**Kick-off: guided pneumatic slide**

Our dealers sell to builders of assembly and packing machines. These customers need a compact air-driven slide that carries a gripper or pusher in a straight line without letting it turn. Today they build their own from loose parts and lose days aligning them.

**Performance**
- Travel 160 mm, up to 500 mm/s, with speed set separately each way.
- Payload 15 kg, taken at the centre of the tool face, in any mounting position. It may use at most half the thrust in either direction at 0.6 MPa. Supply can reach 1.0 MPa.
- Droop at the tool face under 1 mm at full travel.
- The load slows to under 200 mm/s before it meets an end stop.
- The user can shorten the outward stroke.
- One million double strokes between overhauls.

**Fit**
- Retracted, within 400 x 160 x 80 mm, air fittings included. Mass under 5 kg.
- Machine side: four 3/8 in socket screws on 52.4 x 50.8 mm.
- Tool side: four 1/4-20 threads on 50.8 x 25.4 mm, and two 1/4 in dowels 50.8 mm apart.
- Air by 3/8 in tube. Hoses must not travel with the load.
- Both end positions can be sensed by inductive switches. The customer's brackets take two 1/4-20 screws, 28 mm apart.

**Surroundings**
Indoor machines with oil mist and fine chips. The machine builder supplies valves, filtered air and guarding.

**Business**
We plan 1,000 a year. Factory cost should stay under USD 350, so that dealers can list it near USD 1,000.

We saw, mill, turn, grind, assemble and leak-test in house. Regular suppliers cover castings, mouldings, extrusions, sheet metal, gears, rubber, heat treatment and plating, and distributors stock the usual bearings, seals and fasteners.

# The design

**What the slide must withstand**

The payload weighs 15 × 9.81 = 147 N, so each direction needs 294 N at 0.6 MPa. The moving parts should add about 1.7 kg. At 500 mm/s the whole carries ½ × 16.7 × 0.5² = 2.1 J into each end. The worst landing is inward with the load going down, because thrust and weight keep pushing and no pad softens the stop.

**Design decisions**

1. **A 1-1/8 in bore.** The return stroke is the weaker one, since the 3/8 in rod takes away area: 570 mm² × 0.6 MPa = 342 N. The outward stroke gives 385 N. A 1 in bore would return with only 261 N.

2. **The cylinder lies between two guide shafts.** Stacked on the guide body, it would make the slide 41.3 + 38.1 + 32 = 111 mm deep with its flow controls, against 80 mm allowed. Side by side, the depth is 72 mm. The shafts are 95.25 mm apart and stop the tool from turning. The 160 mm width would allow about 112 mm, but this pitch already leaves at least 5.9 mm of wall between cylinder notch and guide bores.

3. **The cylinder's head sits in a notch in the body.** The notch is 47.6 mm deep. With the head behind the body, the slide would be 402 mm long. It is now 355 mm, or 386 mm with the rear fitting turned straight back.

4. **5/8 in shafts, for stiffness.** At full travel the tool face is 207 mm ahead of the front bushing centres, and the bushing centres are 80 mm apart. Two shafts then bend 147 × 207² × 287 / (3 × 205,000 × 6,204) = 0.47 mm. Half-inch shafts would bend 1.15 mm. We buy hardened, ground shafting and cut it to 334 mm.

5. **Ball bushings, not plain ones.** The overhang loads the front pair with 527 N and the rear pair with 380 N. Plain bushings with a friction of 0.15 would use 136 N of the thrust. Each guide bore goes straight through the body in one set-up, so its two bushings line up. A spacer tube replaces a machined shoulder, and retaining rings hold the bushings from outside.

6. **An extruded 6061 body.** A steel body would weigh 3.4 kg instead of 1.2 kg and take the slide past 5 kg. The cost aim settles the process: the extrusion brings the outline and its shallow channels, so we machine only the notch, the ends and the holes. At 1,000 a year the die is soon paid for.

7. **A tie-rod cylinder with one cushion block used twice.** The tube is plain drawn 6063, 1.6 mm thick. Four tie rods squeeze it between identical blocks, one turned round. This also serves the cost aim: one block design covers both ends, and the tube needs no threads. At a cushion pressure of 2 MPa its hoop stress is 2 × 14.3 / 1.59 = 18 MPa.

8. **Air cushions take the speed out.** Rubber stops alone would meet the load at full speed. Instead, a 12 mm spear on each side of the piston enters a seal for the last 15 to 16 mm. The trapped air leaves past an adjustable needle, which a bypass with a 0.7 mm throat feeds. Counted at the trapped air's density, the flow passes the throat at 199 m/s at most, so even with the needle wide open the piston settles at about 0.385 × 199,000 / 528 = 145 mm/s. A plain 1.4 mm bypass would pass four times as much air. Lowering the load inward, the cushion must absorb 2.1 J + (342 + 164) N × 0.016 m = 10.2 J. Over 528 mm² that is a mean of 1.2 MPa. Lowering it outward at 1.0 MPa supply gives 2.1 J + 805 N × 0.015 m = 14.2 J, or 1.8 MPa. The tube is rated for 2 MPa, and the peak must be measured against that.

9. **Stops that spare the seals.** Inward, the piston's solid core lands on a raised ring, with the tool plate 1 mm from the body. Outward, nitrile pads strike the body 1 mm before the piston would reach its block. Split collars back the pads and clamp anywhere on the shafts, which shortens the stroke.

10. **A coupling that finds its own centre.** Rod and shafts never lie at exactly their nominal spacing. A hexagon stem on the rod is drawn against the tool plate by one screw with 0.4 mm of room all round. It is tightened retracted, and the joint then has no lash.

11. **Air and sensing on the fixed side.** Both ports are in the cylinder ends, so the hoses stand still. The ports are G1/8. A parallel thread seals on a washer, while a taper would wedge the 1.5 mm wall beside the port in the 12.7 mm cap. Bought swivelling flow controls meter the exhaust, and their push-in fittings take 3/8 in tube. Steel posts on one collar and on the tool plate are the switch targets.

**Making**

- Body: extrusion, sawn, milled, bored and anodised.
- Tool plate: 6061 bar, milled, bored for both shafts from one face, then slit for the pinch screws.
- Head, cushion blocks and cap: 6061 square bar, turned or milled, anodised.
- Piston: turned 6061.
- Piston rod: turned C45, ground, hard-chromed and polished.
- Tie rods: C45 bar with turned studs.
- Collars, tie-rod nuts, coupler stem and targets: free-cutting steel bar.
- Cushion needles: turned 303 stainless steel.
- Spacers: turned from aluminium tube.
- Guide shafts: hardened shafting, cut and chamfered.
- Tube: drawn 6063, cut, faced and hard-anodised.
- Pads: die-cut nitrile strip.
- Bought: bushings, rings, seals, the bronze rod bush, wear band, spring pins, lock nuts, screws, flow controls and fittings, and later the shock absorber, which isn't in the model yet.

**Assembly and service**

1. Put spacers, bushings, rings and shaft seals into the body.
2. Fit the rod seal and press the bush into the head. Screw in the tie rods.
3. Add the front block, tube, piston with rod, rear block and cap. Tighten the nuts crosswise to 1.5 N m, lock both cushion needles a quarter turn from shut and test for leaks.
4. Lock the coupler stem on the rod. Seat the cylinder in the notch and screw it down from the front.
5. Seat both shafts in the tool plate, push them through the bushings and clamp them with the slide retracted. Then tighten the coupler screw.
6. Set pads and collars with one gauge, then add targets and flow controls.

For service, take off the tool, extend the slide, hold the stem with a spanner and take out the coupler screw. Push the rod back in. Two screws then free the cylinder, which leaves rearward between the shafts. The rear swivel must be turned aside to reach the rear cushion needle.

**Check against the brief**

| Target | Verdict |
|---|---|
| 160 mm travel | Met: 161 mm inside the cylinder, less the 1 mm gap |
| Payload at most half the thrust | Met: 147 of 342 N, or 43% |
| 500 mm/s, set separately each way | Separate setting met, with a flow control at each end; speed to be tested |
| Droop under 1 mm | Met by calculation: about 0.6 mm with bushing play |
| Under 200 mm/s at the stops | To be tested at full stroke; missed with a much shortened stroke |
| Adjustable outward stroke | Met: the collars clamp anywhere on the shafts; their grip under shock is to be tested |
| 1.0 MPa supply | Missed at the flow controls: they are rated for 1.0 MPa, but with the load lowered outward the throttled exhaust can reach 805 N / 570 mm² = 1.4 MPa, so both must give way to a type rated for at least 1.5 MPa, which may cost more and whose make and size have to be found; exhaust peaks, cushion peaks and landings to be tested |
| One million double strokes | Not shown: the life of the front bushings, at 264 N each over 320 km, and of the rod's shoulders must be worked out, then tested |
| 400 x 160 x 80 mm | Met: 355 x 143 x 72 mm; at most 386 mm long with the rear fitting turned back, and 73 mm deep with the throttles fully open; to be checked again with the new flow controls and the shock absorber |
| Under 5 kg | Estimated at 4.3 kg without the shock absorber; to be weighed with it |
| Machine, tool, tube and switch interfaces | Met: 10.3 mm holes on 52.4 x 50.8 mm; 1/4-20 on 50.8 x 25.4 mm with 1/4 in dowel holes 50.8 mm apart; 3/8 in push-in fittings; 1/4-20 pairs 28 mm apart |
| Hoses do not travel | Met: both ports are on the fixed cylinder |
| Oil mist and chips | Seals at every shaft and rod opening; to be tested |
| USD 350 | Not costed; served by the extrusion, the shared block and stock guides, but the shock absorber adds to it; parts and labour must be priced before release |

**Weak spots still open**

- The cushion depends on its setting. With the needle one turn open and a plain 1.4 mm bypass, estimates of the landing speed run from 150 to 340 mm/s; a quarter turn should keep it under 200 mm/s, so we lock both needles there before delivery. If a user opens a needle wide, the throat in the bypass takes over. Its 145 mm/s leaves out heating and bounce, so a landing test with the full load must show that the speed stays under 200 mm/s even then; if not, the throat must be narrower. Light loads may settle more slowly.
- The worst landing estimated with the plain bypass, 7.8 kN, exceeds the tie rods' total preload of about 6.2 kN. It also puts 241 MPa on the aluminium under the rod's rear shoulder, and 420 MPa on the 18.6 mm² front shoulder before the thread shares it. The needle must therefore be set for the load. The same test must measure the landing force; if it still exceeds the preload, the throat must be narrower still, since more torque on the tie-rod nuts would not spare the rod's shoulders.
- With the outward stroke shortened by more than about 16 mm, the cushion is never reached. The pads stop the load alone, so the user must throttle the speed. A bought hydraulic shock absorber that moves with the collars must slow the load first; its size, place and cost have to be worked out.
- The gaps at plate and pads close with full thrust. The machine must guard them. Mounted upright, the load also sinks when the air is dumped, and the slide has no lock: we must ask the machine builder how it will be held.

The model below has neither the stronger flow controls nor the shock absorber. These two, the landing test, the life sums and the costing hold up its release.

design.py (build123d, millimetres) builds the pieces and their assembly, and ends with product, the parts list, where each made piece names the folder of its shop programs. Its other words: bodies: what moves as one, the first standing still; joins: how the copies of a body hold; joints: a tree, each at 0 in the pose drawn; flexible: thin and springy; stops: copies that meet at the end of a range; order: each copy with the way it comes from, and how far; show: about six seconds of the product at work; stands: false if it is held, hung or bolted down; mounted: what a wall, door or bench holds; carries: the load of its use; yearly: how many are made in a year; spec: the ratings, loads, sizes and flows of such a product; drives: what moves each axis; tools: tool points with their payload. Part 1 of 2:

FILE: design.py
"""Guided pneumatic slide: a cushioned 1-1/8 in tie-rod cylinder between two shafts in ball bushings.

Pieces are drawn with Z along the stroke, X across the shafts and Y toward the ports.
Half sections of round pieces are lists of (radius, z); a third number is the radius of the arc to that point.
"""

import math
from collections import namedtuple

from build123d import *


INCH = 25.4
STROKE = 160
EDGE = 0.3  # broken edge
LEAD = 0.5  # lead-in of bores and spigots
DRILL_ANGLE = 118
SIDES = (1, -1)

# Unified threads and the ports' pipe thread, with their tap drills
Thread = namedtuple("Thread", "name d pitch drill")
NO8 = Thread("#8-32", 4.17, INCH / 32, 3.4)
NO10 = Thread("#10-32", 4.83, INCH / 32, 4.0)
QUARTER = Thread("1/4-20", 6.35, INCH / 20, 5.1)
FINE = Thread("1/4-28", 6.35, INCH / 28, 5.5)
PINCH = Thread("5/16-18", 7.94, INCH / 18, 6.6)
PORT = Thread("G1/8", 9.73, INCH / 28, 8.8)
THROTTLE = Thread("M6 x 0.5", 6, 0.5, 5.5)

# Socket cap screws to ASME B18.3, with the holes that they pass
Screw = namedtuple("Screw", "thread length head_d key clear counterbore")
TARGET_SCREW = Screw(NO8, 3 / 4 * INCH, 6.86, 9 / 64 * INCH, 4.4, 7.2)
COLLAR_SCREW = Screw(NO10, 5 / 8 * INCH, 7.92, 5 / 32 * INCH, 5.1, 8.4)
CYLINDER_SCREW = Screw(QUARTER, 2.5 * INCH, 9.53, 3 / 16 * INCH, 6.8, 10.3)
PINCH_SCREW = Screw(PINCH, 1 * INCH, 11.91, 1 / 4 * INCH, 8.4, 12.7)
COUPLER_SCREW = Screw(FINE, 1 * INCH, 9.53, 3 / 16 * INCH, 7.2, 11)

# Guide shafts, class L for 5/8 in ball bushings
SHAFT_BORE = 5 / 8 * INCH
SHAFT_D = SHAFT_BORE - 0.02
SHAFT_L = 334
SHAFT_X = 1.875 * INCH
SHAFT_CHAMFER = 0.8
LEDGE_T, LEDGE_HOLE = 2.5, 11  # the shoulder in the plate that each shaft ends on

# Ball bushing 5/8 x 1-1/8 x 1-1/2 in, its N5000-112 ring, seal and spacer, measured from the seal's outer face
GUIDE_BORE = 1.125 * INCH
BUSHING_L = 1.5 * INCH
BUSHING_Z = 4.5
BUSHING_GROOVE_D, BUSHING_GROOVE_Z, SIDE_RING_D = 26.9, 5, 23
RING_T, RING_ID, RING_OFFSET, RING_GAP, RING_LUG_D, RING_EYE_D = 1.27, 24.5, 0.7, 6.5, 4, 1.6
RING_GROOVE_D, RING_GROOVE_W, RING_GROOVE_Z = 30.4, 1.42, 3.2
SHAFT_SEAL_W = 1 / 8 * INCH
REAR_SEAL_DEPTH, FRONT_SEAL_DEPTH = 2.5, 0.5  # the rear seals lie deeper than a shock pad sinks in
SPACER_D, SPACER_ID, SPACER_PLAY = 28.3, 1 * INCH, 0.3

# Body
BODY_L, BODY_W, BODY_T = 5.125 * INCH, 5.625 * INCH, 1.625 * INCH
BODY_CORNER = 1
CHANNEL_W, CHANNEL_DEPTH = 16, 1.2
CHANNEL_XS = (-SHAFT_X, -8.8, 8.8, SHAFT_X)
NOTCH_L, NOTCH_W, NOTCH_R = 1.875 * INCH, 53, 6
MOUNT_X, MOUNT_Z, MOUNT_PITCH = 26.2, 60.3, 2 * INCH  # for 3/8 in socket cap screws
MOUNT_D, MOUNT_BORE, MOUNT_BORE_DEPTH = 10.3, 16.5, 10
BRACKET_PITCH, BRACKET_Z = 28, 8.2  # 1/4-20 pairs for switch brackets
BRACKET_TAP, BRACKET_DRILL = 7, 9.2
ROD_WAY_D = 14
NOSE_SEAT_D, NOSE_SEAT_DEPTH = 3 / 4 * INCH, 10.5
CYLINDER_SCREW_X, CYLINDER_SCREW_GRIP = 14, 53.5
MOUNT_HOLES = [(side * MOUNT_X, MOUNT_Z + k * MOUNT_PITCH) for k in (0, 1) for side in SIDES]
BRACKET_HOLES = [(side * SHAFT_X + k * BRACKET_PITCH / 2, z) for side, z in ((1, BRACKET_Z), (-1, BODY_L - BRACKET_Z)) for k in (1, -1)]
SPACER_L = BODY_L - REAR_SEAL_DEPTH - FRONT_SEAL_DEPTH - 2 * (BUSHING_Z + BUSHING_L) - SPACER_PLAY

# Tool plate
PLATE_W, PLATE_H, PLATE_T = 5.5 * INCH, 1.5 * INCH, 7 / 8 * INCH
PLATE_GAP = 1  # to the body when the piston has landed
PINCH_X, PINCH_SEAT_Y = 61.7, 10.5
SLIT_W = 1.6  # in plate and collars
TOOL_X, TOOL_Y, TOOL_TAP, TOOL_DRILL = 1 * INCH, 0.5 * INCH, 13, 16  # 1/4-20 pattern of the tool face
DOWEL_D, DOWEL_DEPTH, DOWEL_PILOT, DOWEL_DRILL = 1 / 4 * INCH, 10, 6.1, 11.5
PLATE_TARGET_TAP, PLATE_TARGET_DRILL = 7.8, 9.1

# Rod coupler: a hexagon stem on the rod's stud, which one screw draws against the plate's rear face.
# The screw has 0.4 of room to each side, so the rod finds its own centre before it is tightened
STEM_AF, STEM_L, COUPLER_GRIP = 7 / 16 * INCH, 7 / 8 * INCH, 15

# Stop collars, shock pads and switch targets
COLLAR_D, COLLAR_W = 1.5 * INCH, 10
COLLAR_SCREW_X, COLLAR_SEAT_Y, COLLAR_FLAT_Y = 12, 5.5, 17.5
PAD_D, PAD_T, PAD_HOLE = 39, 6, 15
TARGET_W, TARGET_T, TARGET_R, TARGET_H, TARGET_GRIP = 7 / 16 * INCH, 3 / 8 * INCH, 1, 17, 12.5

# Cylinder
BORE = 1.125 * INCH
TUBE_D, TUBE_L, TUBE_LEAD = 1.25 * INCH, 186, 0.8
SQUARE, SQUARE_R = 1.5 * INCH, 0.5
HEAD_L, BLOCK_L, CAP_L = 7 / 8 * INCH, 1 / 2 * INCH, 1 / 2 * INCH
HEAD_PORT_Z, CAP_PORT_Z = 8, CAP_L / 2
TIE_PITCH, TIE_D, TIE_HOLE = 1.125 * INCH, 1 / 4 * INCH, 6.6
PORT_MOUTH_D, PORT_TAP, PORT_DRILL = 10, 13.5, 15.5  # tap and drill run out in the chamber
CHAMBER_D, CHAMBER_DEPTH, HEAD_CHAMBER_DEPTH = 18, 9, 13.5
NOSE_D, NOSE_L = NOSE_SEAT_D - 0.05, NOSE_SEAT_DEPTH - 0.5
HEAD_TAP, HEAD_DRILL = 12.5, 14.8
TIE_END_L, TIE_TAP, TIE_DRILL = 10, 11.5, 13.5
NUT_D, NUT_L, NUT_KEY, NUT_SOCKET = 7.5, 9.7, 3 / 16 * INCH, 3.2
NUT_SEAT_D, NUT_SEAT_DEPTH, NUT_HOLE = 7.7, 10, 5.1

# The rod seal slides heel first into an open bore of the head, which the bush then closes.
# The bush is pressed home on a shouldered mandrel; the press takes ROD_BUSH_CLOSE off its bore
ROD_BORE, ROD_BUSH_D, ROD_BUSH_L = 3 / 8 * INCH, 5 / 8 * INCH, 1 / 2 * INCH
ROD_BUSH_PRESS, ROD_BUSH_CLOSE = 0.04, 0.02
ROD_PASS_D, ROD_SEAL_D, ROD_SEAL_W, ROD_SEAL_LEAD = 10, 14.3, 4.15, 0.7
ROD_SEAL_Z = HEAD_CHAMBER_DEPTH + ROD_BUSH_L

# Cushion block, with a spigot and O-ring for the tube, and a pilot and face O-ring at its back.
# For the last 15 to 16 mm the piston's spear is in its seal, and the trapped air leaves by the bypass and the needle's seat;
# air that comes in folds the seal's lip aside
SPIGOT_L, PILOT_L, SPIGOT_PLAY = 4, 2.5, 0.15
CORD, GROOVE_W, GROOVE_Z = 1.5, 2, 0.8
TUBE_RING_D, TUBE_GROOVE_D = 26, 26.2
BACK_RING_D, BACK_GROOVE_DEPTH = 21, 1.1
BACK_GROOVE_D = BACK_RING_D + 2 * CORD
BLOCK_BORE, RECESS_D, RECESS_DEPTH = 13, 18, 1
LANDING_D, LANDING_H = 22, 0.4  # a raised ring round the recess meets the piston's solid core, inside its seal grooves
CUSHION_SEAL_D, CUSHION_SEAL_W, CUSHION_SEAL_Z = 18, 3.15, 2.5
BYPASS_D, BYPASS_X, BYPASS_Y = 1.4, 7.9, 7
THROAT_D, THROAT_DEPTH = 0.7, 7  # the bypass narrows before the needle's bore, and so brakes even with the needle wide open
BYPASS_SPOT_D, BYPASS_SPOT_DEPTH = 4, 0.8  # breaks the ring, so that air reaches the whole of the landed piston
SEAT_D, SEAT_END_Y = 2, 1.5
NEEDLE_THREAD = NO10._replace(drill=4.1)  # the O-ring passes its crests unsqueezed
NEEDLE_TAP, NEEDLE_TAP_DRILL = 6.2, 7.4  # the tap's tip goes 3 pitches past the shut needle's first full crest
NEEDLE_BORE, NEEDLE_REAM, NEEDLE_MOUTH_D = 3.5, 12.7, 5 / 32 * INCH  # a ball-shaped mouth leads the O-ring into the bore
NEEDLE_PILOT, NEEDLE_DRILL = 3.3, 13.4

# Cushion needle, measured from its tip; its lock nut is to ASME B18.6.3
NEEDLE_X, NEEDLE_L, NEEDLE_CHAMFER = 6.6, 18.4, 0.5
NEEDLE_SLOT_W, NEEDLE_SLOT_DEPTH = 0.8, 1.1
LOCK_NUT_AF, LOCK_NUT_T = 3 / 8 * INCH, 1 / 8 * INCH
NEEDLE_TIP_D, NEEDLE_CONE_L, NEEDLE_SHANK_D = 1.5, 2, 2.5
NEEDLE_LAND_D, NEEDLE_LAND_Z, NEEDLE_THREAD_Z, NEEDLE_CREST_Z = NEEDLE_BORE - 0.1, 2.7, 10.3, 11
NEEDLE_RING_D, NEEDLE_CORD, NEEDLE_GROOVE_W, NEEDLE_GROOVE_Z = 2, 1, 1.3, 3.5
NEEDLE_SET, NEEDLE_TURNS = 0.25, 2  # turns from shut, as set and at its stop
NEEDLE_DIP = NEEDLE_CONE_L * (SEAT_D - NEEDLE_TIP_D) / (NEEDLE_SHANK_D - NEEDLE_TIP_D)

# A spring pin crosses a neck of the needle, and stops it while its O-ring is still in the bore
NEEDLE_NECK_D, NEEDLE_NECK_Z, NEEDLE_NECK_L = 2.2, 5.8, 3.8
PIN_HOLE, PIN_PRESS, PIN_L, PIN_WALL, PIN_SLOT, PIN_OFFSET = 1.6, 0.04, 7 / 16 * INCH, 0.3, 0.3, 2

# Piston and rod
PISTON_D, PISTON_L = 28.1, 17
SPEAR_D, SPEAR_L, SPEAR_LEAD, SPEAR_TIP_D = 12, 22, 2.5, 10.4
CUP_GROOVE_D, CUP_GROOVE_W, CUP_GROOVE_Z = 22.2, 3.6, 1.5
PISTON_CUP_H, CUP_H, WIPER_H = 1 / 8 * INCH, 2.8, 1.2
BAND_GROOVE_D, BAND_GROOVE_W, BAND_PLAY = 25.4, 4.15, 0.15
ROD_END = FINE  # leaves the rod a wide shoulder on the spear, which stops the payload when the piston lands
PISTON_TAP, PISTON_DRILL = 14.5, 17
ROD_PLAY, CHROME = 0.05, 0.012  # the play of the plated rod in the pressed bush
ROD_D = ROD_BORE - ROD_BUSH_CLOSE - ROD_PLAY - 2 * CHROME  # as ground
ROD_END_L, ROD_STUD_L = 1 / 2 * INCH, 10
ROD_NECK_D, ROD_NECK_L, ROD_LEAD_L = 8.4, 12, 2  # stud and flats pass inside the rod seal's lip, which a 15 degree cone then spreads
ROD_FLATS, ROD_FLATS_L = 1 / 4 * INCH, 8
RELIEF_W = 2

# Elbow flow control and push-in fitting for 3/8 in tube, measured from the port's face and axis
SWIVEL_D, SWIVEL_FLATS, SWIVEL_Z, SWIVEL_H = 18, 16.4, 6, 19.5
OUTLET_Z, OUTLET_L, OUTLET_NECK = 16, 15.8, 7.5
VALVE_AF, VALVE_HEX_H, VALVE_BOSS_D, VALVE_H = 9 / 16 * INCH, 4.5, 12.7, 32
THROTTLE_D, THROTTLE_LIFT = THROTTLE.d, 2
SWIVEL_BORE, WAIST_D, VALVE_RING_D, VALVE_RING_ZS = 12.7, 11, 10.3, (7.7, 23.5)
CHECK_GROOVE_D = 9  # a groove in the waist holds the check seal both ways
VALVE_SEAT_D, VALVE_SEAT_Z, CHECK_Z, OUTLET_TAP = 3.5, 14, 11.6, 7.2
PORT_ENGAGED, WASHER_D, WASHER_T = 5.5, 13, 1.5  # G1/8 stud and its sealing washer
THROTTLE_RING_Z, THROTTLE_RING_D, THROTTLE_THREAD_Z = 22, 4.5, 27  # the O-ring stays in the plain bore from shut to open
VALVE_WAY, OUTLET_WAY, CHECK_HOLE, CHECK_H = 5.5, 4, 1.8, 2.5
FITTING_X, FITTING_AF, FITTING_HEX_L, FITTING_L = 17.8, 5 / 8 * INCH, 6.3, 19.6
HOSE_D, COLLET_D, COLLET_GAP, COLLET_T = 3 / 8 * INCH, 15.5, 1.3, 2
COLLET_BORE, COLLET_DEPTH, HOSE_DEPTH, HOSE_RING_D, FITTING_WAY = 12.4, 9, 17, 9.2, 6
REAR_SWIVEL_ANGLE, FRONT_SWIVEL_ANGLE = 0, 13

# Places along the stroke from the body's rear face, retracted
HEAD_Z = NOTCH_L - HEAD_L
TUBE_Z = HEAD_Z - BLOCK_L - TUBE_L
CAP_Z = TUBE_Z - BLOCK_L - CAP_L
PISTON_Z = TUBE_Z + SPIGOT_L
PLATE_Z = BODY_L + PLATE_GAP
ROD_Z = PISTON_Z + PISTON_L + SPEAR_L - ROD_END_L
ROD_L = PLATE_Z - STEM_L + ROD_STUD_L - ROD_Z
TIE_Z = CAP_Z + NUT_SEAT_DEPTH - NUT_L + NUT_SOCKET + 0.5
TIE_L = HEAD_Z + TIE_END_L - TIE_Z
TIE_REAR_L = CAP_Z + CAP_L + 3 - TIE_Z
COLLAR_Z = -STROKE - PAD_T - COLLAR_W / 2
PORT_ZS = (HEAD_Z + HEAD_PORT_Z, CAP_Z + CAP_PORT_Z)

CORNERS = [(i * TIE_PITCH / 2, j * TIE_PITCH / 2) for i, j in ((1, 1), (-1, 1), (-1, -1), (1, -1))]
BASE = (Align.CENTER, Align.CENTER, Align.MIN)
TOP = (Align.CENTER, Align.CENTER, Align.MAX)


# ---------------------------------------------------------------- shared features
def half_section(points):
    """The sketch that is revolved about Z."""
    with BuildSketch(Plane.XZ) as sketch:
        with BuildLine():
            for start, end in zip(points, points[1:] + points[:1]):
                if len(end) == 3:
                    RadiusArc(start[:2], end[:2], end[2])
                else:
                    Line(start[:2], end)
        make_face()
    return sketch.sketch


def point_length(d):
    return d / 2 / math.tan(math.radians(DRILL_ANGLE / 2))


class SteppedHole(BasePartObject):
    """A hole along -Z from (diameter, depth) steps, with a chamfered mouth, ending flat or in the drill's point."""

    def __init__(self, *steps, mouth=0.0, point=False):
        first, (last, bottom) = steps[0][0] / 2, steps[-1]
        points = [(0, 0), (first + mouth, 0)] if mouth else [(0, 0)]
        for (d, depth), top in zip(steps, [mouth] + [step[1] for step in steps]):
            points += [(d / 2, -top), (d / 2, -depth)]
        points.append((0, -bottom - point * point_length(last)))
        outline = Wire.make_polygon([(r, 0, z) for r, z in points])
        super().__init__(Solid.revolve(Face(outline), 360, Axis.Z), mode=Mode.SUBTRACT)


def tapped(thread, tap_depth, drill_depth):
    SteppedHole((thread.d, tap_depth), (thread.drill, drill_depth), mouth=EDGE, point=True)


def port_side(x, y, z):
    """A place on the ports' side, its Z pointing out of the face and its X along the stroke."""
    return Plane((x, y, z), x_dir=(0, 0, 1), z_dir=(0, 1, 0)).location


def rear_side(x, y, z=0):
    """A place on a rear face, its Z pointing out of the face."""
    return Location((x, y, z), (0, 180, 0))


def port(z):
    """G1/8 port of head and cap, drilled through into the chamber."""
    with Locations(port_side(0, SQUARE / 2, z)):
        SteppedHole((PORT.d, PORT_TAP), (PORT.drill, PORT_DRILL), mouth=(PORT_MOUTH_D - PORT.d) / 2)


def groove(outer, inner, z, width):
    """Cuts a ring-shaped groove that starts at z."""
    revolve(half_section([(inner / 2, z), (outer / 2, z), (outer / 2, z + width), (inner / 2, z + width)]), Axis.Z, mode=Mode.SUBTRACT)


def hexagon(across_flats, z):
    with BuildSketch(Plane.XY.offset(z)) as sketch:
        RegularPolygon(across_flats / 2, 6, major_radius=False)
    return sketch.sketch


def crown(across_flats):
    """The 30 degree chamfer of a hexagon: the radii where it starts and ends, and its depth."""
    flat, corner = across_flats / 2 - 0.1, across_flats * 0.6
    return flat, corner, (corner - flat) * math.tan(math.radians(30))


def crowned_hexagon(across_flats, z, height):
    """A hexagon with both ends chamfered, as on a nut."""
    flat, corner, drop = crown(across_flats)
    with BuildPart() as part:
        extrude(hexagon(across_flats, z), height)
        revolve(half_section([(0, z), (flat, z), (corner, z + drop), (corner, z + height - drop), (flat, z + height), (0, z + height)]), Axis.Z, mode=Mode.INTERSECT)
    return part.part


def square_bar(length):
    """The block of a cylinder end."""
    with BuildSketch() as sketch:
        RectangleRounded(SQUARE, SQUARE, SQUARE_R)
    extrude(sketch.sketch, length)


def relief_d(thread):
    return round(thread.d - 1.35 * thread.pitch, 1)


def threaded_end(thread, length, shank_d):
    """Half section of a stud from its tip at z = 0, over the relief, to the chamfered shoulder."""
    root, crest = relief_d(thread) / 2, thread.d / 2
    return [(root, 0), (crest, crest - root), (crest, length - RELIEF_W), (root, length - RELIEF_W), (root, length),
            (shank_d / 2 - 0.2, length), (shank_d / 2, length + 0.2)]


def from_far_end(points, length):
    return [(r, length - z) for r, z in reversed(points)]


# ---------------------------------------------------------------- body and guides
def body_outline():
    """The extruded section: four shallow channels in each broad face."""
    x, y, half = BODY_W / 2, BODY_T / 2, CHANNEL_W / 2
    face = [(-x, BODY_CORNER - y), (BODY_CORNER - x, -y)]
    for middle in CHANNEL_XS:
        face += [(middle - half, -y), (middle - half + CHANNEL_DEPTH, CHANNEL_DEPTH - y), (middle + half - CHANNEL_DEPTH, CHANNEL_DEPTH - y), (middle + half, -y)]
    face += [(x - BODY_CORNER, -y), (x, BODY_CORNER - y)]
    return face + [(-u, -v) for u, v in face]


def make_body():
    with BuildPart() as body:
        with BuildSketch():
            Polygon(*body_outline(), align=None)
        extrude(amount=BODY_L)
        with BuildSketch(Plane.XZ):
            RectangleRounded(NOTCH_W, 2 * NOTCH_L, NOTCH_R)
        extrude(amount=BODY_T, both=True, mode=Mode.SUBTRACT)
        for side in SIDES:
            for mouth, sunk in ((rear_side(side * SHAFT_X, 0), REAR_SEAL_DEPTH), ((side * SHAFT_X, 0, BODY_L), FRONT_SEAL_DEPTH)):
                with Locations(mouth):
                    SteppedHole((GUIDE_BORE, sunk + RING_GROOVE_Z), (RING_GROOVE_D, sunk + RING_GROOVE_Z + RING_GROOVE_W), (GUIDE_BORE, BODY_L / 2), mouth=LEAD)
            with Locations((side * CYLINDER_SCREW_X, 0, BODY_L)):
                SteppedHole((CYLINDER_SCREW.counterbore, BODY_L - NOTCH_L - CYLINDER_SCREW_GRIP), (CYLINDER_SCREW.clear, BODY_L - NOTCH_L), mouth=EDGE)
        with Locations(rear_side(0, 0, NOTCH_L)):
            SteppedHole((NOSE_SEAT_D, NOSE_SEAT_DEPTH), (ROD_WAY_D, BODY_L), mouth=EDGE)
        with Locations((0, 0, BODY_L)):
            SteppedHole((ROD_WAY_D, 1), mouth=LEAD)
        with Locations(*[port_side(x, BODY_T / 2, z) for x, z in MOUNT_HOLES]):
            SteppedHole((MOUNT_BORE, MOUNT_BORE_DEPTH), (MOUNT_D, BODY_T), mouth=EDGE)
        with Locations(*[port_side(x, BODY_T / 2, z) for x, z in BRACKET_HOLES]):
            tapped(QUARTER, BRACKET_TAP, BRACKET_DRILL)
    return body.part


def make_guide_shaft():
    with BuildPart() as shaft:
        Cylinder(SHAFT_D / 2, SHAFT_L, align=BASE)
        chamfer(shaft.edges().filter_by(GeomType.CIRCLE), SHAFT_CHAMFER)
    return shaft.part


def make_bushing_spacer():
    with BuildPart() as spacer:
        Cylinder(SPACER_D / 2, SPACER_L, align=BASE)
        chamfer(spacer.edges().filter_by(GeomType.CIRCLE), EDGE)
        Hole(SPACER_ID / 2)
    return spacer.part


def make_ball_bushing():
    """Sleeve with its two ring grooves and sunk side rings."""
    with BuildPart() as bushing:
        Cylinder(GUIDE_BORE / 2 - 0.005, BUSHING_L, align=BASE)
        chamfer(bushing.edges().filter_by(GeomType.CIRCLE), LEAD)
        for z in (BUSHING_GROOVE_Z, BUSHING_L - BUSHING_GROOVE_Z - RING_GROOVE_W):
            groove(GUIDE_BORE, BUSHING_GROOVE_D, z, RING_GROOVE_W)
        with Locations(rear_side(0, 0), (0, 0, BUSHING_L)):
            SteppedHole((SIDE_RING_D, LEAD), (SHAFT_BORE + 1, 3), (SHAFT_BORE + 0.01, BUSHING_L / 2))
    return bushing.part


def make_retaining_ring():
    with BuildPart() as ring:
        with BuildSketch():
            Circle(RING_GROOVE_D / 2)
            with Locations((RING_OFFSET, 0)):
                Circle(RING_ID / 2 + RING_OFFSET, mode=Mode.SUBTRACT)
            with PolarLocations(RING_ID / 2, 2, -24, 48, endpoint=True):
                Circle(RING_LUG_D / 2)
                Circle(RING_EYE_D / 2, mode=Mode.SUBTRACT)
            Rectangle(RING_GROOVE_D, RING_GAP, align=(Align.MIN, Align.CENTER), mode=Mode.SUBTRACT)
        extrude(amount=RING_T)
    return ring.part


def make_shaft_seal():
    """Its closed face lies at z = 0 and looks outward."""
    rim, lip, w = GUIDE_BORE / 2 + 0.1, SHAFT_D / 2 - 0.3, SHAFT_SEAL_W
    with BuildPart() as seal:
        revolve(half_section([(lip + 0.5, 0), (rim, 0), (rim, w), (rim - 1.5, w), (rim - 1.5, 1.3), (lip + 2, 1.3), (lip + 1.2, w - 0.4), (lip, w - 0.8)]), Axis.Z)
    return seal.part


# ---------------------------------------------------------------- tool plate, coupler, collars
def make_tool_plate():
    with BuildPart() as plate:
        Box(PLATE_W, PLATE_H, PLATE_T, align=BASE)
        chamfer(plate.edges().filter_by(Axis.Z, reverse=True), EDGE)
        for side in SIDES:
            with Locations(rear_side(side * SHAFT_X, 0)):
                SteppedHole((SHAFT_BORE, PLATE_T - LEDGE_T), mouth=LEAD)
            with Locations((side * SHAFT_X, 0, PLATE_T)):
                SteppedHole((LEDGE_HOLE, PLATE_T), mouth=EDGE)
            with Locations(port_side(side * PINCH_X, PLATE_H / 2, PLATE_T / 2)):
                SteppedHole((PINCH_SCREW.counterbore, PLATE_H / 2 - PINCH_SEAT_Y), (PINCH_SCREW.clear, PLATE_H / 2), (PINCH.d, PLATE_H), mouth=EDGE)
            with Locations((side * (SHAFT_X + PLATE_W / 2) / 2, 0, 0)):
                Box(PLATE_W / 2 - SHAFT_X, SLIT_W, PLATE_T, align=BASE, mode=Mode.SUBTRACT)
        with Locations((0, 0, PLATE_T)):
            SteppedHole((COUPLER_SCREW.counterbore, PLATE_T - COUPLER_GRIP), (COUPLER_SCREW.clear, PLATE_T), mouth=EDGE)
            with GridLocations(2 * TOOL_X, 2 * TOOL_Y, 2, 2):
                tapped(QUARTER, TOOL_TAP, TOOL_DRILL)
            with GridLocations(2 * TOOL_X, 0, 2, 1):
                SteppedHole((DOWEL_D, DOWEL_DEPTH), (DOWEL_PILOT, DOWEL_DRILL), mouth=EDGE, point=True)
        with Locations(port_side(-SHAFT_X, PLATE_H / 2, PLATE_T / 2)):
            tapped(NO8, PLATE_TARGET_TAP, PLATE_TARGET_DRILL)
    return plate.part


def make_coupler_stem():
    """Tapped through and alike at both ends; a spanner holds it while the slide is extended."""
    with BuildPart() as stem:
        add(crowned_hexagon(STEM_AF, 0, STEM_L))
        Hole(FINE.d / 2)
    return stem.part


def make_stop_collar():
    with BuildPart() as collar:
        Cylinder(COLLAR_D / 2, COLLAR_W)
        Hole(SHAFT_BORE / 2)
        chamfer(collar.edges().filter_by(GeomType.CIRCLE), LEAD)
        with Locations(port_side(COLLAR_SCREW_X, COLLAR_D / 2, 0)):
            SteppedHole((COLLAR_SCREW.counterbore, COLLAR_D / 2 - COLLAR_SEAT_Y), (COLLAR_SCREW.clear, COLLAR_D / 2), (NO10.d, COLLAR_D))
        Box(COLLAR_D, SLIT_W, COLLAR_W, align=(Align.MIN, Align.CENTER, Align.CENTER), mode=Mode.SUBTRACT)
    return collar.part


def make_target_collar():
    """A stop collar with a flat and a tapped hole for the extend target."""
    blank = make_stop_collar()
    with BuildPart() as collar:
        add(blank)
        with Locations(port_side(0, COLLAR_FLAT_Y, 0)):
            Box(COLLAR_W, COLLAR_D, COLLAR_D, align=BASE, mode=Mode.SUBTRACT)
            SteppedHole((NO8.d, COLLAR_FLAT_Y))
    return collar.part


def make_shock_pad():
    with BuildPart() as pad:
        Cylinder(PAD_D / 2, PAD_T, align=BASE)
        Hole(PAD_HOLE / 2)
    return pad.part


def make_target():
    """Steel post for an inductive switch; Z is its screw's axis."""
    with BuildPart() as target:
        with BuildSketch():
            RectangleRounded(TARGET_T, TARGET_W, TARGET_R)
        extrude(amount=TARGET_H)
        with Locations((0, 0, TARGET_H)):
            SteppedHole((TARGET_SCREW.counterbore, TARGET_H - TARGET_GRIP), (TARGET_SCREW.clear, TARGET_H), mouth=EDGE)
    return target.part


# ---------------------------------------------------------------- cylinder
TUBE_MOUTH = [(BORE / 2 + 0.35, 0), (BORE / 2, TUBE_LEAD)]


def make_tube():
    with BuildPart() as tube:
        revolve(half_section([(TUBE_D / 2, TUBE_L), (TUBE_D / 2, 0)] + TUBE_MOUTH + from_far_end(TUBE_MOUTH, TUBE_L)), Axis.Z)
    return tube.part


HEAD_BORE = [(CHAMBER_D / 2 + LEAD, 0), (CHAMBER_D / 2, LEAD), (CHAMBER_D / 2, HEAD_CHAMBER_DEPTH),
             (ROD_BUSH_D / 2 + LEAD, HEAD_CHAMBER_DEPTH), (ROD_BUSH_D / 2, HEAD_CHAMBER_DEPTH + LEAD), (ROD_BUSH_D / 2, ROD_SEAL_Z),
             (ROD_SEAL_D / 2 + ROD_SEAL_LEAD * math.tan(math.radians(20)), ROD_SEAL_Z), (ROD_SEAL_D / 2, ROD_SEAL_Z + ROD_SEAL_LEAD),
             (ROD_SEAL_D / 2, ROD_SEAL_Z + ROD_SEAL_W)]


def make_head():
    with BuildPart() as head:
        square_bar(HEAD_L)
        with Locations((0, 0, HEAD_L)):
            Cylinder(NOSE_D / 2, NOSE_L, align=BASE)
        chamfer(head.edges().sort_by(Axis.Z)[-1], LEAD)
        revolve(half_section([(0, 0), *HEAD_BORE, (0, ROD_SEAL_Z + ROD_SEAL_W)]), Axis.Z, mode=Mode.SUBTRACT)
        with Locations((0, 0, HEAD_L + NOSE_L)):
            SteppedHole((ROD_PASS_D, NOSE_L), mouth=EDGE)
        port(HEAD_PORT_Z)
        with Locations(*[rear_side(x, y) for x, y in CORNERS]):
            tapped(NO10, TIE_TAP, TIE_DRILL)
        with Locations((CYLINDER_SCREW_X, 0, HEAD_L), (-CYLINDER_SCREW_X, 0, HEAD_L)):
            SteppedHole((QUARTER.d, HEAD_TAP), (QUARTER.drill, HEAD_DRILL), point=True)
    return head.part


SPIGOT_R = (BORE - SPIGOT_PLAY) / 2
SPIGOT = [(LANDING_D / 2, -SPIGOT_L), (LANDING_D / 2 + LANDING_H, LANDING_H - SPIGOT_L), (SPIGOT_R - EDGE, LANDING_H - SPIGOT_L),
          (SPIGOT_R, LANDING_H + EDGE - SPIGOT_L), (SPIGOT_R, 0)]
SEAT_Y = SQUARE / 2 - NEEDLE_DRILL - point_length(NEEDLE_PILOT - SEAT_D)
NEEDLE_TIP_Y = SEAT_Y - NEEDLE_DIP + NEEDLE_SET * NO10.pitch
PIN_X = -NEEDLE_X - PIN_OFFSET
PIN_Y = SEAT_Y - NEEDLE_DIP + NEEDLE_TURNS * NO10.pitch + NEEDLE_NECK_Z + math.sqrt(((PIN_HOLE + PIN_PRESS) / 2) ** 2 - (PIN_OFFSET - NEEDLE_LAND_D / 2) ** 2)


def make_cushion_block():
    """The tube's spigot points to -Z."""
    with BuildPart() as block:
        square_bar(BLOCK_L)
        revolve(half_section([(0, -SPIGOT_L), *SPIGOT, (0, 0)]), Axis.Z)
        with Locations((0, 0, BLOCK_L)):
            Cylinder((CHAMBER_D - SPIGOT_PLAY) / 2, PILOT_L, align=BASE)
        chamfer(block.edges().sort_by(Axis.Z)[-1], EDGE)
        groove(BORE, TUBE_GROOVE_D, -GROOVE_Z - GROOVE_W, GROOVE_W)
        groove(BACK_GROOVE_D, BACK_GROOVE_D - 2 * GROOVE_W, BLOCK_L - BACK_GROOVE_DEPTH, BACK_GROOVE_DEPTH)
        with Locations(rear_side(0, 0, -SPIGOT_L)):
            SteppedHole((RECESS_D, RECESS_DEPTH))
        with Locations(rear_side(0, 0, RECESS_DEPTH - SPIGOT_L)):
            SteppedHole((BLOCK_BORE, SPIGOT_L + BLOCK_L + PILOT_L), mouth=EDGE)
        groove(CUSHION_SEAL_D, BLOCK_BORE - 1, CUSHION_SEAL_Z - SPIGOT_L, CUSHION_SEAL_W)
        with Locations(port_side(-NEEDLE_X, SQUARE / 2, BLOCK_L / 2)):
            SteppedHole((NEEDLE_THREAD.d, NEEDLE_TAP), (NEEDLE_THREAD.drill, NEEDLE_TAP_DRILL), point=True)
            SteppedHole((NEEDLE_BORE, NEEDLE_REAM), (NEEDLE_PILOT, NEEDLE_DRILL), point=True)
            SteppedHole((SEAT_D, SQUARE / 2 - SEAT_END_Y), point=True)
            with Locations((0, 0, -NEEDLE_TAP_DRILL)):
                Sphere(NEEDLE_MOUTH_D / 2, mode=Mode.SUBTRACT)
        with Locations(rear_side(-BYPASS_X, BYPASS_Y, -SPIGOT_L)):
            SteppedHole((BYPASS_SPOT_D, BYPASS_SPOT_DEPTH), (BYPASS_D, THROAT_DEPTH), (THROAT_D, SPIGOT_L + BLOCK_L / 2), point=True)
        with Locations((PIN_X, PIN_Y, BLOCK_L)):
            SteppedHole((PIN_HOLE, BLOCK_L), mouth=EDGE)
        with Locations(*[place for x, y in CORNERS for place in (rear_side(x, y), (x, y, BLOCK_L))]):
            SteppedHole((TIE_HOLE, BLOCK_L / 2), mouth=EDGE)
    return block.part


def make_cap():
    with BuildPart() as cap:
        square_bar(CAP_L)
        with Locations((0, 0, CAP_L)):
            SteppedHole((CHAMBER_D, CHAMBER_DEPTH), mouth=LEAD)
        port(CAP_PORT_Z)
        with Locations(*[rear_side(x, y) for x, y in CORNERS]):
            SteppedHole((NUT_SEAT_D, NUT_SEAT_DEPTH), (NUT_HOLE, CAP_L), mouth=EDGE)
    return cap.part


NEEDLE_OUTSIDE = [(NEEDLE_TIP_D / 2, 0), (NEEDLE_SHANK_D / 2, NEEDLE_CONE_L), (NEEDLE_SHANK_D / 2, NEEDLE_LAND_Z - EDGE), (NEEDLE_LAND_D / 2, NEEDLE_LAND_Z),
                  (NEEDLE_LAND_D / 2, NEEDLE_THREAD_Z), (NO10.d / 2, NEEDLE_CREST_Z)]


def make_cushion_needle():
    with BuildPart() as needle:
        revolve(half_section([(0, 0), *NEEDLE_OUTSIDE, (NO10.d / 2, NEEDLE_L), (0, NEEDLE_L)]), Axis.Z)
        chamfer(needle.edges().sort_by(Axis.Z)[-1], NEEDLE_CHAMFER)
        groove(NO10.d, NEEDLE_RING_D, NEEDLE_GROOVE_Z, NEEDLE_GROOVE_W)
        groove(NO10.d, NEEDLE_NECK_D, NEEDLE_NECK_Z, NEEDLE_NECK_L)
        with Locations((0, 0, NEEDLE_L)):
            Box(2 * NO10.d, NEEDLE_SLOT_W, NEEDLE_SLOT_DEPTH, align=TOP, mode=Mode.SUBTRACT)
    return needle.part


def make_needle_pin():
    """Slotted spring pin; its slot looks away from the needle."""
    with BuildPart() as pin:
        Cylinder((PIN_HOLE + PIN_PRESS) / 2, PIN_L)
        chamfer(pin.edges().filter_by(GeomType.CIRCLE), PIN_WALL / 2)
        Hole(PIN_HOLE / 2 - PIN_WALL)
        Box(PIN_HOLE, PIN_SLOT, PIN_L, align=(Align.MAX, Align.CENTER, Align.CENTER), mode=Mode.SUBTRACT)
    return pin.part


PISTON_END = [(SPEAR_TIP_D / 2, -SPEAR_L), (SPEAR_D / 2, SPEAR_LEAD - SPEAR_L), (SPEAR_D / 2, 0), (PISTON_D / 2 - EDGE, 0), (PISTON_D / 2, EDGE)]
CUP_GROOVE_ZS = (CUP_GROOVE_Z, PISTON_L - CUP_GROOVE_Z - CUP_GROOVE_W)
BAND_GROOVE_Z = (PISTON_L - BAND_GROOVE_W) / 2


def make_piston():
    """With a cushion spear on each side; the rod's hole is blind, so it needs no seal."""
    with BuildPart() as piston:
        revolve(half_section([(0, -SPEAR_L)] + PISTON_END + from_far_end(PISTON_END, PISTON_L) + [(0, PISTON_L + SPEAR_L)]), Axis.Z)
        for z in CUP_GROOVE_ZS:
            groove(BORE, CUP_GROOVE_D, z, CUP_GROOVE_W)
        groove(BORE, BAND_GROOVE_D, BAND_GROOVE_Z, BAND_GROOVE_W)
        with Locations((0, 0, PISTON_L + SPEAR_L)):
            SteppedHole((ROD_END.d, PISTON_TAP), (ROD_END.drill, PISTON_DRILL), point=True)
    return piston.part


ROD_REAR = threaded_end(ROD_END, ROD_END_L, ROD_D)
ROD_NOSE_L = ROD_STUD_L + ROD_NECK_L + ROD_LEAD_L
ROD_FRONT = threaded_end(FINE, ROD_STUD_L, ROD_NECK_D) + [(ROD_NECK_D / 2, ROD_STUD_L + ROD_NECK_L), (ROD_D / 2, ROD_NOSE_L)]
ROD_FLATS_MIDDLE = ROD_L - ROD_STUD_L - ROD_NECK_L / 2


def make_piston_rod():
    with BuildPart() as rod:
        revolve(half_section([(0, 0)] + ROD_REAR + from_far_end(ROD_FRONT, ROD_L) + [(0, ROD_L)]), Axis.Z)
        with Locations(port_side(0, ROD_FLATS / 2, ROD_FLATS_MIDDLE), Rot(Z=180) * port_side(0, ROD_FLATS / 2, ROD_FLATS_MIDDLE)):
            Box(ROD_FLATS_L, ROD_D, ROD_D, align=BASE, mode=Mode.SUBTRACT)
    return rod.part


TIE_REAR_STUD = threaded_end(NO10, TIE_REAR_L, TIE_D)
TIE_FRONT_STUD = threaded_end(NO10, TIE_END_L, TIE_D)


def make_tie_rod():
    with BuildPart() as rod:
        revolve(half_section([(0, 0)] + TIE_REAR_STUD + from_far_end(TIE_FRONT_STUD, TIE_L) + [(0, TIE_L)]), Axis.Z)
    return rod.part


def make_tie_rod_nut():
    """Sleeve nut with a hexagon socket; it bears on z = 0."""
    with BuildPart() as nut:
        Cylinder(NUT_D / 2, NUT_L, align=BASE)
        chamfer(nut.edges().sort_by(Axis.Z)[-1], EDGE)
        Hole(NO10.d / 2)
        extrude(hexagon(NUT_KEY, NUT_L), -NUT_SOCKET, mode=Mode.SUBTRACT)
    return nut.part


def make_rod_bush():
    with BuildPart() as bush:
        Cylinder((ROD_BUSH_D + ROD_BUSH_PRESS) / 2, ROD_BUSH_L, align=BASE)
        Hole(ROD_BORE / 2)
        chamfer(bush.edges().filter_by(GeomType.CIRCLE), EDGE)
    return bush.part


def cup_section(inner, outer, height, squeeze=0.3):
    """A U-cup between two diameters, its heel on z = 0 and its lips spread into both walls."""
    a, b = inner / 2, outer / 2
    lip = (b - a) / 4
    return half_section([(a + 0.1, 0), (b - 0.1, 0), (b + squeeze, height - 0.4), (b - lip + 0.2, height), ((a + b) / 2 + 0.2, height / 2),
                         ((a + b) / 2 - 0.2, height / 2), (a + lip - 0.2, height), (a - squeeze, height - 0.4)])


def make_cup_seal(inner, outer, height):
    with BuildPart() as seal:
        revolve(cup_section(inner, outer, height), Axis.Z)
    return seal.part


def make_rod_seal():
    """A U-cup with a wiper lip behind its heel."""
    a, b = ROD_D / 2, ROD_SEAL_D / 2
    with BuildPart() as seal:
        revolve(cup_section(ROD_D, ROD_SEAL_D, CUP_H), Axis.Z)
        revolve(half_section([(a + 0.1, 0), (b - 0.1, 0), (b - 0.1, -WIPER_H), (a - 0.2, -WIPER_H)]), Axis.Z)
    return seal.part


def make_wear_band():
    with BuildPart() as band:
        Cylinder((BORE - BAND_PLAY) / 2, BAND_GROOVE_W - BAND_PLAY)
        Hole(BAND_GROOVE_D / 2)
        Box(BORE, 1, BAND_GROOVE_W, align=(Align.MIN, Align.CENTER, Align.CENTER), mode=Mode.SUBTRACT)
    return band.part


def make_o_ring(bore, cord):
    with BuildPart() as ring:
        Torus((bore + cord) / 2, cord / 2)
    return ring.part


def make_lock_nut():
    with BuildPart() as nut:
        add(crowned_hexagon(LOCK_NUT_AF, 0, LOCK_NUT_T))
        Hole(NO10.d / 2)
    return nut.part


def make_screw(screw):
    d = screw.thread.d
    with BuildPart() as part:
        Cylinder(screw.head_d / 2, d, align=BASE)
        Cylinder(d / 2, screw.length, align=TOP)
        rims = part.edges().filter_by(GeomType.CIRCLE).sort_by(Axis.Z)
        chamfer([rims[0], rims[-1]], d / 10)
        extrude(hexagon(screw.key, d), -0.55 * d, mode=Mode.SUBTRACT)
    return part.part


# ---------------------------------------------------------------- flow controls
def make_valve_stem():
    """Hollow bolt: a seat for the needle, and cross holes below and above the check seal."""
    top = SWIVEL_Z + SWIVEL_H
    with BuildPart() as stem:
        with Locations((0, 0, WASHER_T)):
            Cylinder(WASHER_D / 2, SWIVEL_Z - WASHER_T, align=BASE)
            Cylinder(PORT.d / 2, WASHER_T + PORT_ENGAGED, align=TOP)
        chamfer(stem.edges().sort_by(Axis.Z)[0], LEAD)
        with Locations((0, 0, SWIVEL_Z)):
            Cylinder(VALVE_AF / 2, 2, align=TOP)
            Cylinder(SWIVEL_BORE / 2 - 0.04, SWIVEL_H, align=BASE)
        add(crowned_hexagon(VALVE_AF, top, VALVE_HEX_H))
        with Locations((0, 0, top)):
            Cylinder(VALVE_BOSS_D / 2, VALVE_H - top, align=BASE)
        chamfer(stem.edges().sort_by(Axis.Z)[-1], LEAD)
        for z in VALVE_RING_ZS:
            groove(SWIVEL_BORE, VALVE_RING_D, z - GROOVE_W / 2, GROOVE_W)
        groove(SWIVEL_BORE, WAIST_D, VALVE_RING_ZS[0] + 1.7, VALVE_RING_ZS[1] - VALVE_RING_ZS[0] - 3.4)
        groove(SWIVEL_BORE, CHECK_GROOVE_D, CHECK_Z, CHECK_H)
        with Locations((0, 0, VALVE_H)):
            SteppedHole((THROTTLE_D, VALVE_H - VALVE_SEAT_Z), (VALVE_SEAT_D, VALVE_H - CHECK_Z), (VALVE_WAY, VALVE_H + PORT_ENGAGED), mouth=EDGE)
        with Locations((0, 0, CHECK_Z - 1.1)), PolarLocations(CHECK_GROOVE_D / 2, 6, 30):
            Cylinder(CHECK_HOLE / 2, CHECK_GROOVE_D / 2, rotation=(0, 90, 0), mode=Mode.SUBTRACT)
        with Locations((0, 0, OUTLET_Z + 0.5)):
            Cylinder(OUTLET_WAY / 2, SWIVEL_BORE, rotation=(0, 90, 0), mode=Mode.SUBTRACT)
    return stem.part


def make_sealing_washer():
    with BuildPart() as washer:
        Cylinder(WASHER_D / 2, WASHER_T, align=BASE)
        Hole(PORT_MOUTH_D / 2)
    return washer.part


def make_valve_swivel():
    """Banjo with a G1/8 side port along +X."""
    with BuildPart() as swivel:
        with BuildSketch(Plane.XY.offset(SWIVEL_Z)):
            Circle(SWIVEL_D / 2)
            Rectangle(OUTLET_NECK, SWIVEL_FLATS, align=(Align.MIN, Align.CENTER))
            Rectangle(SWIVEL_D + 1, SWIVEL_FLATS, mode=Mode.INTERSECT)
        extrude(amount=SWIVEL_H)
        with BuildSketch(Plane.YZ.offset(-SWIVEL_D)):
            with Locations((0, SWIVEL_Z + SWIVEL_H / 2)):
                RectangleRounded(SWIVEL_FLATS + 0.2, SWIVEL_H + 0.2, 2.5)
        extrude(amount=2 * SWIVEL_D, mode=Mode.INTERSECT)
        with BuildSketch(Plane.YZ):
            with Locations((0, OUTLET_Z)):
                Circle(SWIVEL_FLATS / 2 - 0.05)
        extrude(amount=OUTLET_L)
        chamfer(swivel.edges().sort_by(Axis.X)[-1], LEAD)
        Hole(SWIVEL_BORE / 2)
        with Locations(Plane.YZ * Pos(0, OUTLET_Z, OUTLET_L)):
            SteppedHole((PORT.d, OUTLET_TAP), (OUTLET_WAY, OUTLET_L))
    return swivel.part


def make_valve_needle():
    """Drawn open; its cone meets the seat THROTTLE_LIFT further in."""
    seat, r = VALVE_SEAT_Z + THROTTLE_LIFT, THROTTLE_D / 2
    with BuildPart() as needle:
        revolve(half_section([(0, seat - 1.6), (0.5, seat - 1.6), (VALVE_SEAT_D / 2, seat), (2, seat + 0.32), (2, THROTTLE_RING_Z - 1.5), (r - 0.05, THROTTLE_RING_Z - 1.5),
                              (r - 0.05, THROTTLE_THREAD_Z), (r, THROTTLE_THREAD_Z), (r, VALVE_H - 0.7), (r - EDGE, VALVE_H - 0.4), (0, VALVE_H - 0.4)]), Axis.Z)
        groove(THROTTLE_D, THROTTLE_RING_D, THROTTLE_RING_Z - NEEDLE_GROOVE_W / 2, NEEDLE_GROOVE_W)
        with Locations((0, 0, VALVE_H)):
            Box(2 * THROTTLE_D, 1, 2, align=TOP, mode=Mode.SUBTRACT)
    return needle.part


def make_fitting():
    """Its hexagon starts at z = 0; the tube is pushed in along -Z. Its R1/8 stud seals in the thread, with sealant."""
    with BuildPart() as fitting:
        Cylinder(FITTING_AF / 2 - 0.05, FITTING_L, align=BASE)
        Cylinder(PORT.d / 2, FITTING_X - OUTLET_L + PORT_ENGAGED, align=TOP)
        rims = fitting.edges().filter_by(GeomType.CIRCLE).sort_by(Axis.Z)
        chamfer([rims[0], rims[-1]], LEAD)
        add(crowned_hexagon(FITTING_AF, 0, FITTING_HEX_L))
        groove(FITTING_AF, FITTING_AF - 0.5, FITTING_HEX_L + 1.5, 0.4)
        with Locations((0, 0, FITTING_L)):
            SteppedHole((COLLET_BORE, COLLET_DEPTH - 3), (COLLET_BORE + 1.2, COLLET_DEPTH), (HOSE_D + 0.1, COLLET_DEPTH + 1), (COLLET_BORE - 0.4, COLLET_DEPTH + 3),
                        (HOSE_D + 0.1, HOSE_DEPTH), (FITTING_WAY, 2 * FITTING_L))
    return fitting.part


def make_collet():
    bore, neck, ring = HOSE_D / 2 + 0.05, COLLET_BORE / 2 - 0.05, FITTING_L + COLLET_GAP
    with BuildPart() as collet:
        revolve(half_section([(bore, FITTING_L - 7.5), (neck + 0.2, FITTING_L - 7.5), (neck + 0.55, FITTING_L - 6), (neck, FITTING_L - 6), (neck, ring), (COLLET_D / 2, ring),
                              (COLLET_D / 2, ring + COLLET_T - LEAD), (COLLET_D / 2 - LEAD, ring + COLLET_T), (bore + LEAD, ring + COLLET_T), (bore, ring + COLLET_T - LEAD)]), Axis.Z)
    return collet.part


# ---------------------------------------------------------------- assembly
AXIS_HEIGHT = BODY_W / 2
SLIDE = Plane((0, 0, AXIS_HEIGHT), x_dir=(0, 0, 1), z_dir=(1, 0, 0)).location
REVERSED = Rot(0, 180, 0)


def at(z, x=0, y=0):
    """A place at z along the stroke."""
    return SLIDE * Pos(x, y, z)

if __name__ == "__main__":
    bore_ends = [place for side in SIDES for place in (at(REAR_SEAL_DEPTH, side * SHAFT_X), at(BODY_L - FRONT_SEAL_DEPTH, side * SHAFT_X) * REVERSED)]
    blocks = [at(HEAD_Z - BLOCK_L), at(TUBE_Z) * REVERSED]
    needles = [block * port_side(-NEEDLE_X, NEEDLE_TIP_Y, BLOCK_L / 2) for block in blocks]
    collars = [at(COLLAR_Z, SHAFT_X), at(COLLAR_Z, -SHAFT_X) * REVERSED]
    targets = [collars[0] * port_side(0, COLLAR_FLAT_Y, 0), at(PLATE_Z) * port_side(-SHAFT_X, PLATE_H / 2, PLATE_T / 2)]
    ports = [SLIDE * port_side(0, SQUARE / 2, z) for z in PORT_ZS]
    swivels = [place * Rot(Z=angle) for place, angle in zip(ports, (FRONT_SWIVEL_ANGLE, REAR_SWIVEL_ANGLE))]
    fittings = [place * Pos(FITTING_X, 0, OUTLET_Z) * Rot(0, 90, 0) * Rot(Z=15) for place in swivels]

    shaft, spacer, bushing, ring, shaft_seal = make_guide_shaft(), make_bushing_spacer(), make_ball_bushing(), make_retaining_ring(), make_shaft_seal()
    block, needle, lock_nut, tie_rod, tie_nut = make_cushion_block(), make_cushion_needle(), make_lock_nut(), make_tie_rod(), make_tie_rod_nut()
    piston_seal, cushion_seal = make_cup_seal(CUP_GROOVE_D, BORE, PISTON_CUP_H), make_cup_seal(SPEAR_D, CUSHION_SEAL_D, CUP_H)
    tube_ring, back_ring, needle_ring = make_o_ring(TUBE_RING_D, CORD), make_o_ring(BACK_RING_D, CORD), make_o_ring(NEEDLE_RING_D, NEEDLE_CORD)
    cylinder_screw, pinch_screw, collar_screw, target_screw = map(make_screw, (CYLINDER_SCREW, PINCH_SCREW, COLLAR_SCREW, TARGET_SCREW))
    pad, target, pin = make_shock_pad(), make_target(), make_needle_pin()
    stem, swivel, throttle, fitting, collet = make_valve_stem(), make_valve_swivel(), make_valve_needle(), make_fitting(), make_collet()
    check_seal, swivel_ring = make_cup_seal(CHECK_GROOVE_D, SWIVEL_BORE, CHECK_H), make_o_ring(VALVE_RING_D, CORD)
    throttle_ring, hose_ring, washer = make_o_ring(THROTTLE_RING_D, NEEDLE_CORD), make_o_ring(HOSE_RING_D, CORD), make_sealing_washer()

    assembly = Compound(children=[
        at(0) * make_body(),  # Body-1
        *[at(REAR_SEAL_DEPTH + BUSHING_Z + BUSHING_L + SPACER_PLAY / 2, side * SHAFT_X) * spacer for side in SIDES],  # Bushing spacer
        *[end * Pos(Z=BUSHING_Z) * bushing for end in bore_ends],  # Ball bushing
        *[end * Pos(Z=RING_GROOVE_Z) * ring for end in bore_ends],  # Retaining ring
        *[end * shaft_seal for end in bore_ends],  # Shaft seal
        *[at(NOTCH_L + CYLINDER_SCREW_GRIP, side * CYLINDER_SCREW_X) * cylinder_screw for side in SIDES],  # Cylinder screw
        at(HEAD_Z) * make_head(),  # Head-1
        at(HEAD_Z + HEAD_CHAMBER_DEPTH) * make_rod_bush(),  # Rod bush-1
        at(HEAD_Z + ROD_SEAL_Z + ROD_SEAL_W - WIPER_H) * REVERSED * make_rod_seal(),  # Rod seal-1
        *[place * block for place in blocks],  # Cushion block
        *[place * Pos(Z=CUSHION_SEAL_Z - SPIGOT_L + CUSHION_SEAL_W) * REVERSED * cushion_seal for place in blocks],  # Cushion seal
        *[place * Pos(Z=-GROOVE_Z - GROOVE_W / 2) * tube_ring for place in blocks],  # Tube O-ring
        *[place * Pos(Z=BLOCK_L - BACK_GROOVE_DEPTH / 2) * back_ring for place in blocks],  # Block O-ring
        *[place * Rot(Z=-50) * needle for place in needles],  # Cushion needle
        *[place * Pos(Z=NEEDLE_GROOVE_Z + NEEDLE_GROOVE_W / 2) * needle_ring for place in needles],  # Needle O-ring
        *[place * Pos(PIN_X, PIN_Y, BLOCK_L / 2) * pin for place in blocks],  # Needle pin
        *[place * Pos(Z=SQUARE / 2 - NEEDLE_TIP_Y) * Rot(Z=30) * lock_nut for place in needles],  # Needle lock nut
        at(TUBE_Z) * make_tube(),  # Tube-1
        at(CAP_Z) * make_cap(),  # Cap-1
        *[at(TIE_Z, x, y) * tie_rod for x, y in CORNERS],  # Tie rod
        *[at(CAP_Z + NUT_SEAT_DEPTH, x, y) * REVERSED * tie_nut for x, y in CORNERS],  # Tie rod nut
        at(PISTON_Z) * make_piston(),  # Piston-1
        at(PISTON_Z + CUP_GROOVE_ZS[0] + CUP_GROOVE_W) * REVERSED * piston_seal,  # Piston seal-1
        at(PISTON_Z + CUP_GROOVE_ZS[1]) * piston_seal,  # Piston seal-2
        at(PISTON_Z + PISTON_L / 2) * make_wear_band(),  # Wear band-1
        at(ROD_Z) * make_piston_rod(),  # Piston rod-1
        at(PLATE_Z) * make_tool_plate(),  # Tool plate-1
        at(PLATE_Z - STEM_L) * make_coupler_stem(),  # Coupler stem-1
        at(PLATE_Z + COUPLER_GRIP) * make_screw(COUPLER_SCREW),  # Coupler screw-1
        *[at(PLATE_Z + PLATE_T - LEDGE_T - SHAFT_L, side * SHAFT_X) * shaft for side in SIDES],  # Guide shaft
        *[at(PLATE_Z) * port_side(side * PINCH_X, PINCH_SEAT_Y, PLATE_T / 2) * pinch_screw for side in SIDES],  # Pinch screw
        *[at(-STROKE - PAD_T, side * SHAFT_X) * pad for side in SIDES],  # Shock pad
        collars[0] * make_target_collar(),  # Target collar-1
        collars[1] * make_stop_collar(),  # Stop collar-1
        *[place * port_side(COLLAR_SCREW_X, COLLAR_SEAT_Y, 0) * collar_screw for place in collars],  # Collar screw
        *[place * target for place in targets],  # Target
        *[place * Pos(Z=TARGET_GRIP) * target_screw for place in targets],  # Target screw
        *[place * washer for place in ports],  # Sealing washer
        *[place * Rot(Z=5) * stem for place in ports],  # Valve stem
        *[place * swivel for place in swivels],  # Valve swivel
        *[place * Rot(Z=angle) * throttle for place, angle in zip(ports, (-60, 25))],  # Valve needle
        *[place * Pos(Z=CHECK_Z + CHECK_H) * REVERSED * check_seal for place in ports],  # Check seal
        *[place * Pos(Z=z) * swivel_ring for place in ports for z in VALVE_RING_ZS],  # Swivel O-ring
        *[place * Pos(Z=THROTTLE_RING_Z) * throttle_ring for place in ports],  # Throttle O-ring
        *[place * fitting for place in fittings],  # Push-in fitting
        *[place * collet for place in fittings],  # Collet
        *[place * Pos(Z=FITTING_L - COLLET_DEPTH - 2) * hose_ring for place in fittings],  # Fitting O-ring
    ])


# ---------------------------------------------------------------- product
def made(name, material, finish, *threads):
    entry = {"folder": name, "material": material, "finish": finish}
    return {**entry, "threads": list(threads)} if threads else entry


def bought(name, material, finish, grams, *threads):
    entry = {"bought": name, "material": material, "finish": finish, "grams": grams}
    return {**entry, "threads": list(threads)} if threads else entry


def male(thread, start, end):
    return {"male": True, "d": thread.d, "pitch": round(thread.pitch, 3), "from": start, "to": end}


def female(thread, start, end):
    return {**male(thread, start, end), "male": False}


def cap_screw(screw, length, grams, finish="blackened steel"):
    return bought(f"socket head cap screw {screw.thread.name} x {length} in, ASME B18.3", "alloy steel 42CrMo4", finish, grams, male(screw.thread, [0, 0, 0], [0, 0, -screw.length]))


def copies(name, count):
    return [f"{name}-{k + 1}" for k in range(count)]


def put(names, way, travel):
    return {"put": [names] if isinstance(names, str) else names, "from": way, "travel": travel}


ALUMINIUM, STEEL, NITRILE = "aluminium 6061-T6", "free-cutting steel 11SMnPb30", "rubber NBR"
ANODISED, BLACK, RUBBER = "anodised aluminium", "blackened steel", "black rubber"
VALVE = "elbow flow control valve G1/8, meter-out, 10 bar"
FITTING = "push-in fitting R1/8 x 3/8 in tube, 10 bar"
FRONT, REAR, PORTS, INWARD = [1, 0, 0], [-1, 0, 0], [0, -1, 0], [0, 1, 0]

# Air: 0.6 MPa in use and 1.0 MPa at most, from the machine's dump, soft-start and 5/2 valves; the slide has no electrics.
# Rear fitting > swivel > stem > cap > cushion block > piston extends it with 385 N;
# front fitting > swivel > stem > head > cushion block > piston retracts it with 342 N.
# The tube is rated for a needle that is set too tight. With the collars set short, the pads alone end the outward stroke.
# The gaps from plate and pads to the body close with the full thrust: the machine guards them.
PRESSURE, MOST_PRESSURE, CUSHION_PRESSURE = 0.6, 1.0, 2.0
PAYLOAD = 15
RETURN_AREA = math.pi / 4 * (BORE**2 - ROD_BORE**2)
TOOL_POINT = [PLATE_Z + PLATE_T, 0, AXIS_HEIGHT]
FRONT_RECESS_Z, REAR_RECESS_Z = TUBE_Z + TUBE_L - SPIGOT_L + RECESS_DEPTH / 2, PISTON_Z - RECESS_DEPTH / 2

# Set by hand at each end: the throttle opens 8 turns from shut. The swivel turns all round, and so uncovers the rear cushion needle.
# With its nut slack, a cushion needle opens 2 turns from shut, and there meets its pin.
ENDS = {1: "front", 2: "rear"}
THROTTLE_SHUT = 360 * THROTTLE_LIFT / THROTTLE.pitch
THROTTLE_OPEN = THROTTLE_SHUT - 8 * 360
CUSHION_SHUT = 360 * NEEDLE_SET
CUSHION_OPEN = CUSHION_SHUT - 360 * NEEDLE_TURNS
NUT_SLACK, SWIVEL_ASIDE = -540, 65
NEEDLE_PLACES = {1: [HEAD_Z - BLOCK_L / 2, -SQUARE / 2, AXIS_HEIGHT - NEEDLE_X], 2: [TUBE_Z - BLOCK_L / 2, -SQUARE / 2, AXIS_HEIGHT + NEEDLE_X]}


def setting_bodies(k, end):
    return {f"{end} throttle": [f"Valve needle-{k}", f"Throttle O-ring-{k}"],
            f"{end} swivel": [f"Valve swivel-{k}", f"Push-in fitting-{k}", f"Collet-{k}", f"Fitting O-ring-{k}"],
            f"{end} cushion": [f"Cushion needle-{k}", f"Needle O-ring-{k}"],
            f"{end} lock nut": [f"Needle lock nut-{k}"]}


def setting(name, kind, on, place, holders, **more):
    return {"name": name, "type": kind, "on": on, "moves": name, "at": place, "axis": INWARD, "holds_by": holders, **more}
